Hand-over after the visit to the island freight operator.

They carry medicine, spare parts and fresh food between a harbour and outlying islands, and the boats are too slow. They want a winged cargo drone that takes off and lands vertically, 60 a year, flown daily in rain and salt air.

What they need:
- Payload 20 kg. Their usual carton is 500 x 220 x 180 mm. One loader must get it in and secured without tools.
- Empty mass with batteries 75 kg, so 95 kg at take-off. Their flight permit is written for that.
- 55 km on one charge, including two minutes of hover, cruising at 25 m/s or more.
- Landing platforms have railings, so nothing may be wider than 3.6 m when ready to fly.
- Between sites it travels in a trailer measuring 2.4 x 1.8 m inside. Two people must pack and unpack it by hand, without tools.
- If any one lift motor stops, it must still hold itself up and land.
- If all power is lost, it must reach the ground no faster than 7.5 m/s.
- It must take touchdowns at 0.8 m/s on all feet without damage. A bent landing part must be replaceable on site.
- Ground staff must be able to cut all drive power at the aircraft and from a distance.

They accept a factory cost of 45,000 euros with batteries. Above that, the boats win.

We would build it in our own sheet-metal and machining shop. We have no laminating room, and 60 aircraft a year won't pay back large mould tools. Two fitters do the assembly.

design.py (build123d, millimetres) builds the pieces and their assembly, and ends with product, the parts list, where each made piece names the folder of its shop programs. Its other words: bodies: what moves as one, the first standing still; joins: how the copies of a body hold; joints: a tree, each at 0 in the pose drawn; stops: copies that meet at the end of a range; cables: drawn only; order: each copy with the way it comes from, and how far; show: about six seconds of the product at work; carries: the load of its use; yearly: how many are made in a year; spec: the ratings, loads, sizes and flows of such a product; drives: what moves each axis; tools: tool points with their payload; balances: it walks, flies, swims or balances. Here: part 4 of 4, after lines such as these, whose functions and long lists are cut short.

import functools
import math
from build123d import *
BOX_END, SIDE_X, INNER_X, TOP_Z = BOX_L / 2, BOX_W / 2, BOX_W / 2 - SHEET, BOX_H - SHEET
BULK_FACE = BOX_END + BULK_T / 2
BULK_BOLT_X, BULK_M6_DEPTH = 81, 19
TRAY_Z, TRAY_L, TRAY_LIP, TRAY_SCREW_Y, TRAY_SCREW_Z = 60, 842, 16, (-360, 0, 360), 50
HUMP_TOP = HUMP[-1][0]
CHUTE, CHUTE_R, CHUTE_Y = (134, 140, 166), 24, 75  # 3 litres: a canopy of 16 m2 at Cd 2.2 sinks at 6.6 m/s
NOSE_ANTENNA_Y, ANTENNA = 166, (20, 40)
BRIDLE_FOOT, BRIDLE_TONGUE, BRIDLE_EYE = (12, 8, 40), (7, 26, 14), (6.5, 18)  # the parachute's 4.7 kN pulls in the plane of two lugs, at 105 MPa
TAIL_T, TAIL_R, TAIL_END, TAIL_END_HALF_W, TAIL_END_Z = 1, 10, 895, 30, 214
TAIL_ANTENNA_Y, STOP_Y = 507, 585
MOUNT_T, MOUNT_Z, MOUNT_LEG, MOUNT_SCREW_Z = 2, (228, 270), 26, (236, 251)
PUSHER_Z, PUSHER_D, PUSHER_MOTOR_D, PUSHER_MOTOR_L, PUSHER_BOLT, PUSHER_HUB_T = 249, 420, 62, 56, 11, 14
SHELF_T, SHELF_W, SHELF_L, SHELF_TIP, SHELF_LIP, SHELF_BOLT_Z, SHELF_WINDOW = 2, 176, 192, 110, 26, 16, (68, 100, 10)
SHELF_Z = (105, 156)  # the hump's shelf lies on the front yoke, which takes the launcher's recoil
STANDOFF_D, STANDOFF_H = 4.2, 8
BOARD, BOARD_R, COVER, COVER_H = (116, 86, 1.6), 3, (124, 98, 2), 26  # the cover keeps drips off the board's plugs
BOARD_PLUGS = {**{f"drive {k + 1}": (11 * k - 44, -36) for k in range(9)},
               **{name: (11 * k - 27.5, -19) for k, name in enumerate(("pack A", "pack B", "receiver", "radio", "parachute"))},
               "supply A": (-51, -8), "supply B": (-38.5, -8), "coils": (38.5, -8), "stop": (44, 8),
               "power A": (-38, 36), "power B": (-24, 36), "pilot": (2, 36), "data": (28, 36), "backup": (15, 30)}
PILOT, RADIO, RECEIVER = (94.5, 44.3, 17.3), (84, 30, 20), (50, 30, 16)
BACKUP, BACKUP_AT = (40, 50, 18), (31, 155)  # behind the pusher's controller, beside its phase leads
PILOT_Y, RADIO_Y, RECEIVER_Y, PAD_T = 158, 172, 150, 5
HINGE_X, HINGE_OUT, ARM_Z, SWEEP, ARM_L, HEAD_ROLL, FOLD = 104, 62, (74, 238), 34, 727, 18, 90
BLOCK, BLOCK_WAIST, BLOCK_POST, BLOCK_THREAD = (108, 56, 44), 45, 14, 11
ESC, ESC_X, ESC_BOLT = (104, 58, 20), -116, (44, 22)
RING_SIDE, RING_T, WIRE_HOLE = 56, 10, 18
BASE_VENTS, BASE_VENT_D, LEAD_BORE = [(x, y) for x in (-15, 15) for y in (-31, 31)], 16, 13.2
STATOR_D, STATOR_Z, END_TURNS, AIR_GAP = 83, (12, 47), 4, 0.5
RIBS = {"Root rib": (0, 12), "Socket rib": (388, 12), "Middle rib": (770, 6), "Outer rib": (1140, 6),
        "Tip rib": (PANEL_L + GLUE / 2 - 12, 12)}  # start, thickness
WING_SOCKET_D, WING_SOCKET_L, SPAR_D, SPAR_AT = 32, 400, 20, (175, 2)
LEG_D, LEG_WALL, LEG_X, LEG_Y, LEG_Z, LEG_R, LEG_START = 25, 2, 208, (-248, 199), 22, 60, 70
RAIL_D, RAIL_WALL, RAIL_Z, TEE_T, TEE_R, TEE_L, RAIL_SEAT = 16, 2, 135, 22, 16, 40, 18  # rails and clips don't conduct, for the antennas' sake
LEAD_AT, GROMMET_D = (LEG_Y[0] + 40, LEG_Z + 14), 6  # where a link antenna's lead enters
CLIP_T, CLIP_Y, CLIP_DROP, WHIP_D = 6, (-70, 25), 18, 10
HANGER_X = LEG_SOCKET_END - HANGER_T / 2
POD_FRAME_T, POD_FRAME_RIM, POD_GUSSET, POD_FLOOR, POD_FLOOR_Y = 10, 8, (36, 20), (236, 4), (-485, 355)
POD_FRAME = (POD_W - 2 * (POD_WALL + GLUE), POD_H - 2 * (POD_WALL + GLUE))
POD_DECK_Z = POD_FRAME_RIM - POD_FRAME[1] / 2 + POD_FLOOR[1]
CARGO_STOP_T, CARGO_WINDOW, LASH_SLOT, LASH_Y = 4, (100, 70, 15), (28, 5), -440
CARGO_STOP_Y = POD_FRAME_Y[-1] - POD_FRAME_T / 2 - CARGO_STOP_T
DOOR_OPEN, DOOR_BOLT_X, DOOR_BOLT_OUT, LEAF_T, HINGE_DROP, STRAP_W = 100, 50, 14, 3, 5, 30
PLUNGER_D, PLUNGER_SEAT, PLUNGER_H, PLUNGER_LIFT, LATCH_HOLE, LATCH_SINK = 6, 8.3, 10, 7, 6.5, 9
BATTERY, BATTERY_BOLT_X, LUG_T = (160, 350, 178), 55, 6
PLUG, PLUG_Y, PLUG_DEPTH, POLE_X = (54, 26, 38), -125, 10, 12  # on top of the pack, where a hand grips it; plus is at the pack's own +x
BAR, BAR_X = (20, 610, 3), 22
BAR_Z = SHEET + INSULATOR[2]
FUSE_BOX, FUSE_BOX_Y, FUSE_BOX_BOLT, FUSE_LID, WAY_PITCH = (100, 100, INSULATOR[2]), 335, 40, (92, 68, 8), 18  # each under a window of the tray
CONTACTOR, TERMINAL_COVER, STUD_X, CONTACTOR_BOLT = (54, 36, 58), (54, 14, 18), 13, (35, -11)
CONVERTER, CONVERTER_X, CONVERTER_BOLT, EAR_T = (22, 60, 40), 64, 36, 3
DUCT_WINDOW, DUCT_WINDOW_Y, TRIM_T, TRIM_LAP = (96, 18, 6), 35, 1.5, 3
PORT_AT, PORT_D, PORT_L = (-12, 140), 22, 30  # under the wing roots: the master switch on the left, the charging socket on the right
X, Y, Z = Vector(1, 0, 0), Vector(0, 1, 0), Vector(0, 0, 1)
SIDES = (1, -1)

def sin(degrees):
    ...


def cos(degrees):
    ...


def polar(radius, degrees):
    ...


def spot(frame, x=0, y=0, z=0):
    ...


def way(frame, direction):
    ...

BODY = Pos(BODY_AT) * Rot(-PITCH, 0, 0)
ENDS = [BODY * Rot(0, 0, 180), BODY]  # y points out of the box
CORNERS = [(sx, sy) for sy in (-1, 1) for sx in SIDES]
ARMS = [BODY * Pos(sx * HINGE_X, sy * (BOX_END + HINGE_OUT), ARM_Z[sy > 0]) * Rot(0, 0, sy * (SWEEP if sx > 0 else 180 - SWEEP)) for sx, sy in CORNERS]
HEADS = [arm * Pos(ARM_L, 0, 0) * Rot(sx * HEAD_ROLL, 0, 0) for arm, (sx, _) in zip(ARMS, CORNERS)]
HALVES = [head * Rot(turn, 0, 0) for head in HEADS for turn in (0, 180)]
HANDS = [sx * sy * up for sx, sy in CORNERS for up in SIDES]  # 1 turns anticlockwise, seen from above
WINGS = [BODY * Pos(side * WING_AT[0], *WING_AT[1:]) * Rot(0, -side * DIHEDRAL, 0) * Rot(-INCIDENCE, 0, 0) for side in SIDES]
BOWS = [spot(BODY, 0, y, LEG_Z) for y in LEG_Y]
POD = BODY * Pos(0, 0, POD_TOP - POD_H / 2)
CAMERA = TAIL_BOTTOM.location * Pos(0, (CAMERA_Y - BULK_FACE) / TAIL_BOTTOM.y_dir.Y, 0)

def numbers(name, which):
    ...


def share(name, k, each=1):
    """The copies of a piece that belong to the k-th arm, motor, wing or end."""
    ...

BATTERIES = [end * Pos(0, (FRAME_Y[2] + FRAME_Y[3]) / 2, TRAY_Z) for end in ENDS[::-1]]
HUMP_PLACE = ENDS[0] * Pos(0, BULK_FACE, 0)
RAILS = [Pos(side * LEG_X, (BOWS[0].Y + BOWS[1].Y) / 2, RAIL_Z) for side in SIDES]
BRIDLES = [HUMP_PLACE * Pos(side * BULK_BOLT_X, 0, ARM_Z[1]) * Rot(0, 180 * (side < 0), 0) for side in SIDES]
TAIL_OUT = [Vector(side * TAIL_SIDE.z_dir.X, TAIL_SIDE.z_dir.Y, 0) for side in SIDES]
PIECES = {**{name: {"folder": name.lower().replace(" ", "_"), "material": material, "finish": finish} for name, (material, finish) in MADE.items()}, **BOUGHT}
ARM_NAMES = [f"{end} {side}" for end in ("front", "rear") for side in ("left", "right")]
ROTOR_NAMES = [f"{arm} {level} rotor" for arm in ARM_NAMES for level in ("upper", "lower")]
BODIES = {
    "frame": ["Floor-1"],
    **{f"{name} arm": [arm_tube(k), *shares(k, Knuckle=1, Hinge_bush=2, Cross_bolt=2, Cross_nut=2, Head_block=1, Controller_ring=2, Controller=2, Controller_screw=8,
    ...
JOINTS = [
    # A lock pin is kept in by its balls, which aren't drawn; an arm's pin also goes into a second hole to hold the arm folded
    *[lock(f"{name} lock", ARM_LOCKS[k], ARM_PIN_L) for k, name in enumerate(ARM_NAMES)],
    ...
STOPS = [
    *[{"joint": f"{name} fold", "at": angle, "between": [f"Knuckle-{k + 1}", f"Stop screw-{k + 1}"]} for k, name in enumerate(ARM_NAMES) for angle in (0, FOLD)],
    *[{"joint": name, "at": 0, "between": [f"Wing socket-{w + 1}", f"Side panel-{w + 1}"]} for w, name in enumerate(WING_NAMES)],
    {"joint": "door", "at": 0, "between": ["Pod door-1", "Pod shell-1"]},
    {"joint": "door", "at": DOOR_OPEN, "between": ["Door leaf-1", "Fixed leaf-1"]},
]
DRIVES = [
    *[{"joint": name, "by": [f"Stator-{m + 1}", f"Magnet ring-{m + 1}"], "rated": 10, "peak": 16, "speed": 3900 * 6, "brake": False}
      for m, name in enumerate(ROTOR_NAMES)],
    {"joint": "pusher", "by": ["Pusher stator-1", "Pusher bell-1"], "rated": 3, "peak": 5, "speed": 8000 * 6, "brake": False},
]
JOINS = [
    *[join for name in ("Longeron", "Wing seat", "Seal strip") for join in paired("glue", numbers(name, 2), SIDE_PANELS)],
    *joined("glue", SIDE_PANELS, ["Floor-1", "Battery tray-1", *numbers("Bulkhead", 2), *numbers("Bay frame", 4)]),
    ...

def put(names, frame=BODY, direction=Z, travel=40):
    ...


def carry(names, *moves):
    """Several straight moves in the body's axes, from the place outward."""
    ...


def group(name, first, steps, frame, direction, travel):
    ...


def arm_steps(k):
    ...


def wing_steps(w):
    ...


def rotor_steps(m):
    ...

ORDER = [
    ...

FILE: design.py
    *group("parachute", "Shelf-1", [put(["Parachute-1", "Radio-1"]), put([*numbers("Unit screw", range(7, 11)), "Stop receiver-1"], BODY, -Z)], BODY, -Y, 200),
    put(share("Shelf screw", 0, 2), BODY, -Y),
    *group("pusher controller", "Shelf-3", [put(share("Standoff", 1, 4), BODY, -Z), put("Controller-9"), put(share("Controller screw", 8, 4)), put("Backup cell-1")], BODY, Y, 60),
    put(share("Shelf screw", 2, 2), BODY, Y),
    *group("avionics", "Shelf-2", [put(numbers("Standoff", 4), BODY, -Z), put("Interface board-1"), put(numbers("Cover spacer", 4)), put("Board cover-1"),
        put(numbers("Board screw", 4)), put("Damping pad-1"), put("Flight controller-1")], BODY, Y, 200),
    put(share("Shelf screw", 1, 2), BODY, Y),

    *[step for k in range(4) for step in arm_steps(k)],
    *group("hump", "Hump-1", [put(["Satellite antenna-1", "Hatch gasket-1"]), put("Parachute hatch-1"), carry("Antenna nut-1", -30 * Z, 220 * Y)], BODY, -Y, 220),
    *group("tail", "Tail tub-1", [
        *[carry(share("Deck nut", s, 3), -12 * TAIL_OUT[s], 50 * Z) for s in range(2)],
        put("Landing camera-1", BODY * CAMERA, -Z), put(numbers("Camera screw", 2), BODY * CAMERA, Z, 15),
        *group("pusher motor", "Pusher mount-1", [put(["Pusher stator-1", "Pusher bell-1"], BODY, Y), put(numbers("Pusher screw", 4), BODY, -Y)], BODY, Z, 60),
        *[step for s in range(2) for step in (put(share("Mount screw", s, 2), BODY, TAIL_OUT[s]), carry(share("Mount nut", s, 2), -12 * TAIL_OUT[s], 50 * Z))]],
        BODY, Y, 220),
    *[put(share("Cowl screw", s, 4), ENDS[0], SIDES[s] * X) for s in range(2)],
    *[put(numbers("Cowl screw", range(9 + 5 * s, 14 + 5 * s)), ENDS[1], SIDES[s] * X) for s in range(2)],
    *group("deck", "Tail deck-1", [put(["Satellite antenna-2", "Stop switch-1"]), put(["Antenna nut-2", "Switch nut-1"], BODY, -Z)], BODY, Z, 40),
    *[put(share("Deck screw", s, 3), BODY, TAIL_OUT[s]) for s in range(2)],
    put(numbers("Battery", 2), BODY, Z, 230), put(numbers("Battery screw", 8), BODY, Z, 60),
    put(numbers("Battery plug", 2)),
    *group("lid", "Lid-1", [put(numbers("Panel gasket", 4)), put(numbers("Top panel", 4)), *[put(share("Catch", s, 6), BODY, SIDES[s] * X) for s in range(2)]],
           BODY, Z, 40),
    *[put(share("Catch screw", s, 6), BODY, SIDES[s] * X) for s in range(2)],
    *group("pod", "Pod shell-1", [
        put([*numbers("Pod frame", 3), "Floor bearer-1"], BODY, Y, 1000), put("Cargo stop-1", BODY, Y, 200), put(["Pod frame-4", "Seam ring-1"], BODY, Y, 200),
        put("Pod floor-1", BODY, -Y, 1000), put(["Pod strap-1", *numbers("Damper sleeve", 4)]), put(numbers("Damper", 4)),
        put(numbers("Pod leg", 4), BODY, -Z), put(numbers("Pod leg screw", 4), BODY, -Z, 100), put("Pod fairing-1", BODY, Y),
        *group("door", "Pod door-1", [put(["Door bar-1", "Latch bar-1"], BODY, Y), put(["Fixed leaf-1", "Door leaf-1"], BODY, -Z), put(share("Hinge screw", 1, 2), BODY, -Z)],
               BODY, -Y, 60),
        put(numbers("Hinge screw", 2), BODY, -Z), put(["Plunger body-1", "Plunger pin-1"])], BODY, -Z, 300),
    put(numbers("Damper", range(5, 9))), put(numbers("Damper washer", 4)), put(numbers("Hanger screw", 4), BODY, Z, 50),
    *wing_steps(0), *wing_steps(1),
    *[step for m in range(8) for step in rotor_steps(m)], put("Pusher propeller-1", BODY, Y), put(numbers("Propeller screw", 4), BODY, Y),
]


# ---------------------------------------------------------------- cables
def lead(d, colour, *corners):
    """A cable from end to end through corners (body, point), each rounded to a little over three diameters."""
    points = [point for _, point in corners]
    runs = [(b - a).normalized() for a, b in zip(points, points[1:])]
    through = [[corners[0][0], points[0], runs[0]]]
    for (body, point), before, after in zip(corners[1:], runs, runs[1:]):
        reach = 3.3 * d * math.tan(math.radians(before.get_angle(after) / 2))
        through += [[body, point - before * reach, before], [body, point + after * reach, after]] if reach > 1 else [[body, point, after]]
    return {"d": d, "finish": f"{colour} rubber", "through": [*through, [corners[-1][0], points[-1], runs[-1]]]}


def via(frame, *points, body="frame"):
    return [(body, spot(frame, *p)) for p in points]


RISER_Y, SIGNAL_Y, STACK = 436, 446, 4.3  # where heavy and thin leads climb inside a bulkhead; wire pitch in an arm
LANE_X, LANE_PITCH, LANE_Z = 56, 3.5, (43, 47)  # the thin leads run through the duct beside the fuse boxes, in two layers
HALF_TURN = [(ESC_X - 100 - 50 * k, 45 * k) for k in range(1, 5)]  # of a controller's leads in the tube: place from the head, angle
SLACK = ((-36, (40, 80), 8), (-40, (41, 68), 15))  # loops in the yoke give the fold its slack: first corner, crown, x at the window
BOARD_TOP, PILOT_TOP = SHELF_Z[1] + STANDOFF_H + BOARD[2], SHELF_Z[1] + SHELF_T + PAD_T + PILOT[2]
LOFT_Z, OVER_COVER = BOARD_TOP + COVER_H - 3, BOARD_TOP + COVER_H + 8  # under the board's cover and over it
RADIO_TOP, STUD_Z, BAR_TOP = SHELF_Z[0] + SHELF_T + RADIO[2], TRAY_Z + CONTACTOR[2] + TERMINAL_COVER[2] / 2, BAR_Z + BAR[2]
PAST_CHUTE = CHUTE[0] / 2 + 3


def plug(name):
    x, y = BOARD_PLUGS[name]
    return x, BULK_FACE + CHUTE_Y + y, BOARD_TOP


def lane(side, k, layer=0):
    return side * (LANE_X + k * LANE_PITCH), LANE_Z[layer]


def onto_board(name):
    """Aft under the cover, and down on a plug."""
    x, y, z = plug(name)
    return via(BODY, (x, SIGNAL_Y, LOFT_Z), (x, y, LOFT_Z), (x, y, z))


def up_tail(x, z, name):
    """From a lane of the duct up inside the rear bulkhead, to the board."""
    return [*via(BODY, (x, SIGNAL_Y, z), (x, SIGNAL_Y, 100)), *onto_board(name)]


def down_nose(x, z, high):
    """Out of the hump beside the parachute, and down inside the front bulkhead into a lane."""
    out = math.copysign(PAST_CHUTE, x)
    return via(BODY, (out, -SIGNAL_Y, high), (x, -SIGNAL_Y, z))


def to_fuse(end, y, way, row):
    x, z = way * WAY_PITCH, FUSE_BOX[2] / 2 + row * 8
    return via(end, (x, y, z), (x, FUSE_BOX_Y + FUSE_BOX[1] / 2, z))


def arm_leads(m):
    """Plus, minus and signal of one controller, from its inner face through tube, knuckle and yoke.
    Plus is the rear fuse box's upper row and, as the front box is turned round, that one's lower row.
    Where it leaves the controller on the other side, the leads take half a turn."""
    k, q = m // 2, SIDES[m % 2]
    (sx, sy), arm = CORNERS[k], f"{ARM_NAMES[k]} arm"
    end, z0, outer, leads = ENDS[sy > 0], ARM_Z[sy > 0], q * sx * sy < 0, []
    behind, (crown_x, crown_y), window_x = SLACK[outer]
    x, fuse, name = sx * sy * window_x, sx * sy * (1 + outer), f"drive {drive_plug(m)}"
    for pole, d, colour in ((1, 5, "red"), (-1, 5, "black"), (0, 3, "grey")):
        y, start, dz = 10 * q, pole * q * STACK, pole * sy * STACK
        twist = [(along, y + start * sin(turn), start * cos(turn)) for along, turn in HALF_TURN if q != sy]
        path = [*via(HEADS[k], (ESC_X, q * RING_SIDE / 2, start), (ESC_X, y, start), (ESC_X - 80, y, start), *twist, body=arm),
                *via(ARMS[k], (150, y, dz), (-20, y, dz), body=arm),
                *via(ARMS[k], (behind, y, dz)), *via(end, (sx * sy * crown_x, BOX_END + crown_y, z0 + dz), (x, BOX_END + crown_y, z0 + dz))]
        if pole:
            path += [*via(end, (x, RISER_Y - dz, z0 + dz)), *to_fuse(end, RISER_Y - dz, fuse, pole * sy)]
        elif sy > 0:
            path += [*via(end, (x, SIGNAL_Y, z0)), *onto_board(name)]
        else:
            lane_x, lane_z = lane(sx, outer, 1)
            path += [*via(end, (x, SIGNAL_Y, z0)), *via(BODY, (lane_x, -SIGNAL_Y, lane_z)), *up_tail(lane_x, lane_z, name)]
        leads.append(lead(d, colour, *path))
    for turn in (90, 210, 330):
        at = polar(3.5, turn)
        hole = Vector(BASE_VENTS[1]) + at
        leads.append(lead(6, "black", *via(HALVES[m], (ESC_X + ESC[0] / 2, 38 + at.Y, -at.X), (hole.X, hole.Y + 0.01, -at.X),
            (hole.X, hole.Y, BLOCK[2] / 2 + STATOR_Z[0] - END_TURNS), body=arm)))
    return leads


def drive_plug(m):
    """The plugs lie in the order of the leads, with the pusher's in the middle."""
    sx, sy = CORNERS[m // 2]
    return 5 + sx * (1 + (SIDES[m % 2] * sx * sy < 0) + 2 * (sy < 0))


def link_lead(s):
    side, y, top = SIDES[s], BOWS[0].Y + LEG_D / 2 + 1.5, BOWS[0].Z
    x, whip, (lane_x, lane_z), high = side * LEG_X, spot(RAILS[s], 0, -85, -CLIP_DROP), lane(side, 4, 1), 146
    outside = [whip, (x, y + 45, whip.Z), (x * 0.92, y + 30, RAIL_Z), (x, y, RAIL_Z + 50), (x, y, top - 35), (x * 0.83, y, top + 10), (side * HANGER_X, y, top + 26)]
    inside = [(side * 105, *LEAD_AT), (side * 72, *LEAD_AT), (lane_x, LEAD_AT[0] - 22, lane_z)]
    nose = [(side * PAST_CHUTE, -BULK_FACE - CHUTE_Y * 2, high), (side * 34, -BULK_FACE - RADIO_Y, high), (side * 34, -BULK_FACE - RADIO_Y, RADIO_TOP)]
    return lead(2.5, "black", *via(Location(), *outside), *via(BODY, *inside), *down_nose(lane_x, lane_z, high)[::-1], *via(BODY, *nose))


def from_hump(name, side, k, high, *start):
    x, z = lane(side, k)
    return lead(3, "grey", *via(BODY, *[(side * u, -BULK_FACE - v, w) for u, v, w in start]), *down_nose(x, z, high), *up_tail(x, z, name))


def converter_leads(s):
    side, (port_y, port_z), port_x = SIDES[s], PORT_AT, SIDE_X - PORT_L
    x, top, face, out, (lane_x, lane_z) = side * CONVERTER_X, TRAY_Z + CONVERTER[2], CONVERTER[1] / 2, side * 41, lane(side, 0)
    feed = [(port_x, port_y - 5, port_z + 4 * s), *[(side * 44, port_y - 5, port_z + 4 * s), (side * 44, 15, 116), (x, 15, 116)], (x, 15, top)]
    return [
        lead(2, "red", *via(BODY, *feed)),
        lead(2, "black", *via(BODY, (x, -face, 84), (x, -DUCT_WINDOW_Y - 5, 84), (out, -DUCT_WINDOW_Y + 4, 72), (out, -DUCT_WINDOW_Y + 4, BAR_TOP + 3),
                              *[(10, -20, BAR_TOP + 3)] * (s == 0), (side * 7 - BAR_X, 4 - DUCT_WINDOW_Y, BAR_TOP + 1))),
        lead(3, "grey", *via(BODY, (x - side * CONVERTER[0] / 2, 24, 92), (out, 24, 92), (out, DUCT_WINDOW_Y - 2, 70), (out, DUCT_WINDOW_Y - 2, lane_z),
                             (lane_x, 120, lane_z)), *up_tail(lane_x, lane_z, ("supply B", "supply A")[s])),
    ]


def battery_leads(sy):
    """They leave the plug in the pack's own axes, so the front pack's pair changes sides on its way down."""
    pack, face, high = BATTERIES[sy < 0], PLUG_Y - PLUG[1] / 2, BATTERY[2] + 20
    y, z, (lane_x, lane_z) = sy * DUCT_WINDOW_Y, TRAY_Z + high, lane(sy, 1)
    plus, minus, data = (via(pack, (x, face, high)) + via(BODY, (sy * x, sy * drop, z)) for x, drop in ((POLE_X, 34), (-POLE_X, 42), (POLE_X + 9, 42)))
    return [lead(8, "red", *plus, *via(BODY, (-STUD_X, sy * 34, STUD_Z), (-STUD_X, sy * TERMINAL_COVER[1] / 2, STUD_Z))),
            lead(8, "black", *minus, *via(BODY, (-BAR_X, sy * 42, 125), (-BAR_X, y, TRAY_Z + 12), (-BAR_X, y, BAR_TOP + 3))),
            lead(3, "grey", *data, *via(BODY, (sy * 36, y + sy * 4, 90), (sy * 36, y + sy * 4, lane_z), (lane_x, 90, lane_z)),
                 *up_tail(lane_x, lane_z, ("pack B", "pack A")[sy < 0]))]


def onto_pilot(x):
    return via(BODY, (x, BULK_FACE + PILOT_Y, OVER_COVER), (x, BULK_FACE + PILOT_Y, PILOT_TOP))


def backup_lead():
    """Up between the board's edge and the end of its shelf's window, and down on a plug."""
    x, y, z = plug("backup")
    low, rise, high = SHELF_Z[0] + SHELF_T + BACKUP[2] / 2, BULK_FACE + CHUTE_Y + 46.5, z + 11
    return lead(2, "grey", *via(BODY, (x, BULK_FACE + BACKUP_AT[1] - BACKUP[1] / 2, low), (x, rise, low), (x, rise, high), (x, y, high), (x, y, z)))


PUSHER_ESC_TOP, PUSHER_ESC_Y = SHELF_Z[0] + STANDOFF_H + ESC[2], BULK_FACE + CHUTE_Y
PUSHER_FEED_Y, PUSHER_FEED_Z = PUSHER_ESC_Y - 22, PUSHER_ESC_TOP + 17
# 67 V (76 full): two 18S packs in parallel, 140 A in cruise, 305 A in hover and 930 A for seconds; each is fused at 300 A and reports its state by CAN.
#   Plus runs through the contactor and minus direct, each by two 16 mm2 silicone leads, to two coated 60 mm2 busbars, which end on two fuse boxes.
#   Eight lift controllers (38 A drawn in hover, 116 at peak) each have a 100 A fuse, terminals and a 6 mm2 pair of their own; 10 mm2 phase leads bear 58 and 121 A.
#   The pusher's controller is of the same type and draws 35 A. Ring lugs, their boots and the plugs on the thin leads aren't drawn
#   Each lamp takes a twin lead from its arm's first controller. The motors have no encoders or brakes.
#   Fused taps on the contactor's battery side feed the charging socket (40 A) and, through a pole each of the master switch, the two converters (3 A).
# The contactor is bistable: no blown fuse, loose plug or reset opens it. A pulse from the flight controller closes it, if the stop switch is released.
#   The stop switch, the remote stop receiver, the parachute (before it fires, from its own cell) and the flight controller can each trip it, which cuts all nine drives.
# 12 V, 2 x 5 A: joined by diodes on the interface board, with a fuse each for the radio, the coils, the stop receiver and the parachute.
#   Behind these fuses the backup cell feeds the stop switch, the stop receiver and the trip coil, through diodes, when the 12 V fails.
# 5 V, 2 x 2 A: each converter has a fuse and a regulator of its own, and feeds one of the flight controller's two inputs; 1.1 A with camera and satellite antennas.
#   Nine grey leads carry throttle, return and telemetry between the board and the controllers.
CABLES = [
    *[cable for m in range(8) for cable in arm_leads(m)],
    *[lead(2, "grey", *via(head, (ESC_X + 5, RING_SIDE / 2, 0), (ESC_X + 5, 9, 0), (-60, 4, 8), (BLOCK[0] / 2 - 10, 4, 8), body=f"{name} arm"))
      for head, name in zip(HEADS, ARM_NAMES)],
    *battery_leads(1), *battery_leads(-1), *converter_leads(0), *converter_leads(1), link_lead(0), link_lead(1), backup_lead(),
    *[lead(8, "red", *via(BODY, (BAR_X - 3, s * TERMINAL_COVER[1] / 2, STUD_Z), (BAR_X, s * DUCT_WINDOW_Y, STUD_Z), (BAR_X, s * DUCT_WINDOW_Y, BAR_TOP + 3))) for s in SIDES],
    lead(3, "red", *via(BODY, (-STUD_X, 0, STUD_Z + TERMINAL_COVER[2] / 2), (-STUD_X, 0, 150), (35, PORT_AT[0] + 4, 150), (SIDE_X - PORT_L, PORT_AT[0] + 4, PORT_AT[1] + 4))),
    lead(5, "red", *via(BODY, (PORT_L - SIDE_X, PORT_AT[0] + 4, PORT_AT[1] - 4), (-TERMINAL_COVER[0] / 2, 0, STUD_Z))),
    lead(5, "black", *via(BODY, (PORT_L - SIDE_X, PORT_AT[0] - 4, PORT_AT[1] - 4), (-36, PORT_AT[0] - 12, PORT_AT[1] - 4),
                          (-31, 3 - DUCT_WINDOW_Y, 90), (-30, 3 - DUCT_WINDOW_Y, BAR_TOP))),
    lead(3, "grey", *via(BODY, (0, CONTACTOR[1] / 2, 76), (0, DUCT_WINDOW_Y, 76), (0, DUCT_WINDOW_Y, LANE_Z[0]), (0, 70, LANE_Z[0]), (lane(1, 2)[0], 135, LANE_Z[0])),
         *up_tail(*lane(1, 2), "coils")),
    from_hump("radio", 1, 3, 141, (20, RADIO_Y, RADIO_TOP), (20, RADIO_Y, 141), (PAST_CHUTE, 2 * CHUTE_Y, 141)),
    lead(3, "grey", *via(BODY, (40, CHUTE[1] / 2 - CHUTE_Y - BULK_FACE, 145), (40, -SIGNAL_Y, 145), (lane(1, 4)[0], -SIGNAL_Y, LANE_Z[0])),
         *up_tail(*lane(1, 4), "parachute")),
    from_hump("receiver", -1, 3, 136, (RECEIVER[0] / 2, RECEIVER_Y, SHELF_Z[0] - 10), (PAST_CHUTE, RECEIVER_Y, SHELF_Z[0] - 10), (PAST_CHUTE, RECEIVER_Y, 136)),
    *[lead(5, colour, *via(BODY, (pole * 26, PUSHER_FEED_Y, PUSHER_ESC_TOP), (pole * 26, PUSHER_FEED_Y, PUSHER_FEED_Z), (pole * 26, RISER_Y, PUSHER_FEED_Z)),
           *to_fuse(BODY, RISER_Y, 0, pole)) for pole, colour in ((1, "red"), (-1, "black"))],
    lead(3, "grey", *via(BODY, (0, PUSHER_FEED_Y, PUSHER_ESC_TOP), (0, PUSHER_FEED_Y, PUSHER_FEED_Z), (0, SIGNAL_Y, PUSHER_FEED_Z)), *onto_board("drive 5")),
    *[lead(5, "black", *via(BODY, (at.X, PUSHER_ESC_Y + ESC[1] / 2, 124 + at.Y), (at.X, 645, 124 + at.Y), (at.X, 830, PUSHER_Z + at.Y),
                            (at.X, TAIL_END + MOUNT_T, PUSHER_Z + at.Y))) for at in (polar(3, turn) for turn in (90, 210, 330))],
    lead(3, "grey", *via(BODY, (0, STOP_Y, TOP_Z + TAIL_T - 24), (0, STOP_Y, 215), (COVER[0] / 2 + 6, plug("stop")[1], 215), (COVER[0] / 2 + 6, plug("stop")[1], LOFT_Z - 5),
                         (*plug("stop")[:2], LOFT_Z - 5), plug("stop"))),
    *[lead(3, "grey", *via(BODY, plug(name), (*plug(name)[:2], BOARD_TOP + 11), (plug(name)[0], BULK_FACE + PILOT_Y - PILOT[1] / 2, BOARD_TOP + 11)))
      for name in ("power A", "power B", "pilot", "data")],
    lead(2.5, "black", *via(BODY, (0, TAIL_ANTENNA_Y, TOP_Z + TAIL_T - 9), (0, TAIL_ANTENNA_Y, OVER_COVER)), *onto_pilot(-10)),
    lead(2.5, "black", *via(HUMP_PLACE, (0, NOSE_ANTENNA_Y, HUMP_TOP - 9), (0, NOSE_ANTENNA_Y, 200), (PAST_CHUTE, 2 * CHUTE_Y, 151)), *down_nose(*lane(-1, 4), 151),
         *via(BODY, (lane(-1, 4)[0], SIGNAL_Y, LANE_Z[0]), (lane(-1, 4)[0], SIGNAL_Y, OVER_COVER)), *onto_pilot(-24)),
    lead(3, "grey", *via(BODY * CAMERA, (0, 0, -TAIL_T), (0, 0, 16)), *via(BODY, (20, 760, OVER_COVER + 6)), *onto_pilot(24)),
    # The parachute's bridle, of polyethylene cord, is spliced through both lugs and stowed in the canister; splices and the cargo strap's buckle aren't drawn
    *[lead(4, "white", *via(lug, (BRIDLE_TONGUE[0] - BRIDLE_FOOT[0] / 2, BRIDLE_EYE[1], 0), (CHUTE[0] / 2 - 2.5 - BULK_BOLT_X, BRIDLE_EYE[1], 0))) for lug in BRIDLES],
    lead(1.5, "black", *via(POD, (0, CARGO_STOP_Y + CARGO_STOP_T, (POD_FRAME[1] - POD_FRAME_RIM) / 2), (0, LASH_Y + LASH_SLOT[1] / 2, POD_DECK_Z))),
]


def spin(turns):
    return {name: 360 * turns * HANDS[m] * SIDES[m % 2] for m, name in enumerate(ROTOR_NAMES)}


product = {
    "name": "Winged X8 cargo drone",
    "yearly": 60,
    "pieces": PIECES,
    "bodies": BODIES,
    "joins": JOINS,
    "joints": JOINTS,
    "stops": STOPS,
    "drives": DRIVES,
    "tools": [{"on": "Pod floor-1", "at": POD.position, "payload_kg": 20}],
    "carries": [{"on": ["Pod floor-1"], "newtons": 200}],
    "balances": True,  # it flies
    "cables": CABLES,
    "order": ORDER,
    "show": [
        {"move": {"door lock": PLUNGER_LIFT}, "seconds": 0.3}, {"move": {"door": DOOR_OPEN}, "seconds": 0.9}, {"move": {"door": 0}, "seconds": 0.9},
        {"move": {"door lock": 0}, "seconds": 0.3},
        {"move": spin(2), "seconds": 1.6, "steady": True}, {"move": {**spin(6), "pusher": -2160}, "seconds": 2.4, "steady": True},
    ],
    # Each arm bears 700 N, one and a half times its peak thrust; a gust puts 185 N m on a wing's root.
    "spec": {"grams": 75000, "volts": 67, "loads": [
        {"on": "Middle rib-1", "newtons": 240, "way": way(WINGS[0], Z), "at": spot(WINGS[0], RIBS["Middle rib"][0], *SPAR_AT)},
        *[{"on": f"Head block-{k + 1}", "newtons": 700, "way": way(head, Z), "at": head.position} for k, head in enumerate(HEADS)]]},
}
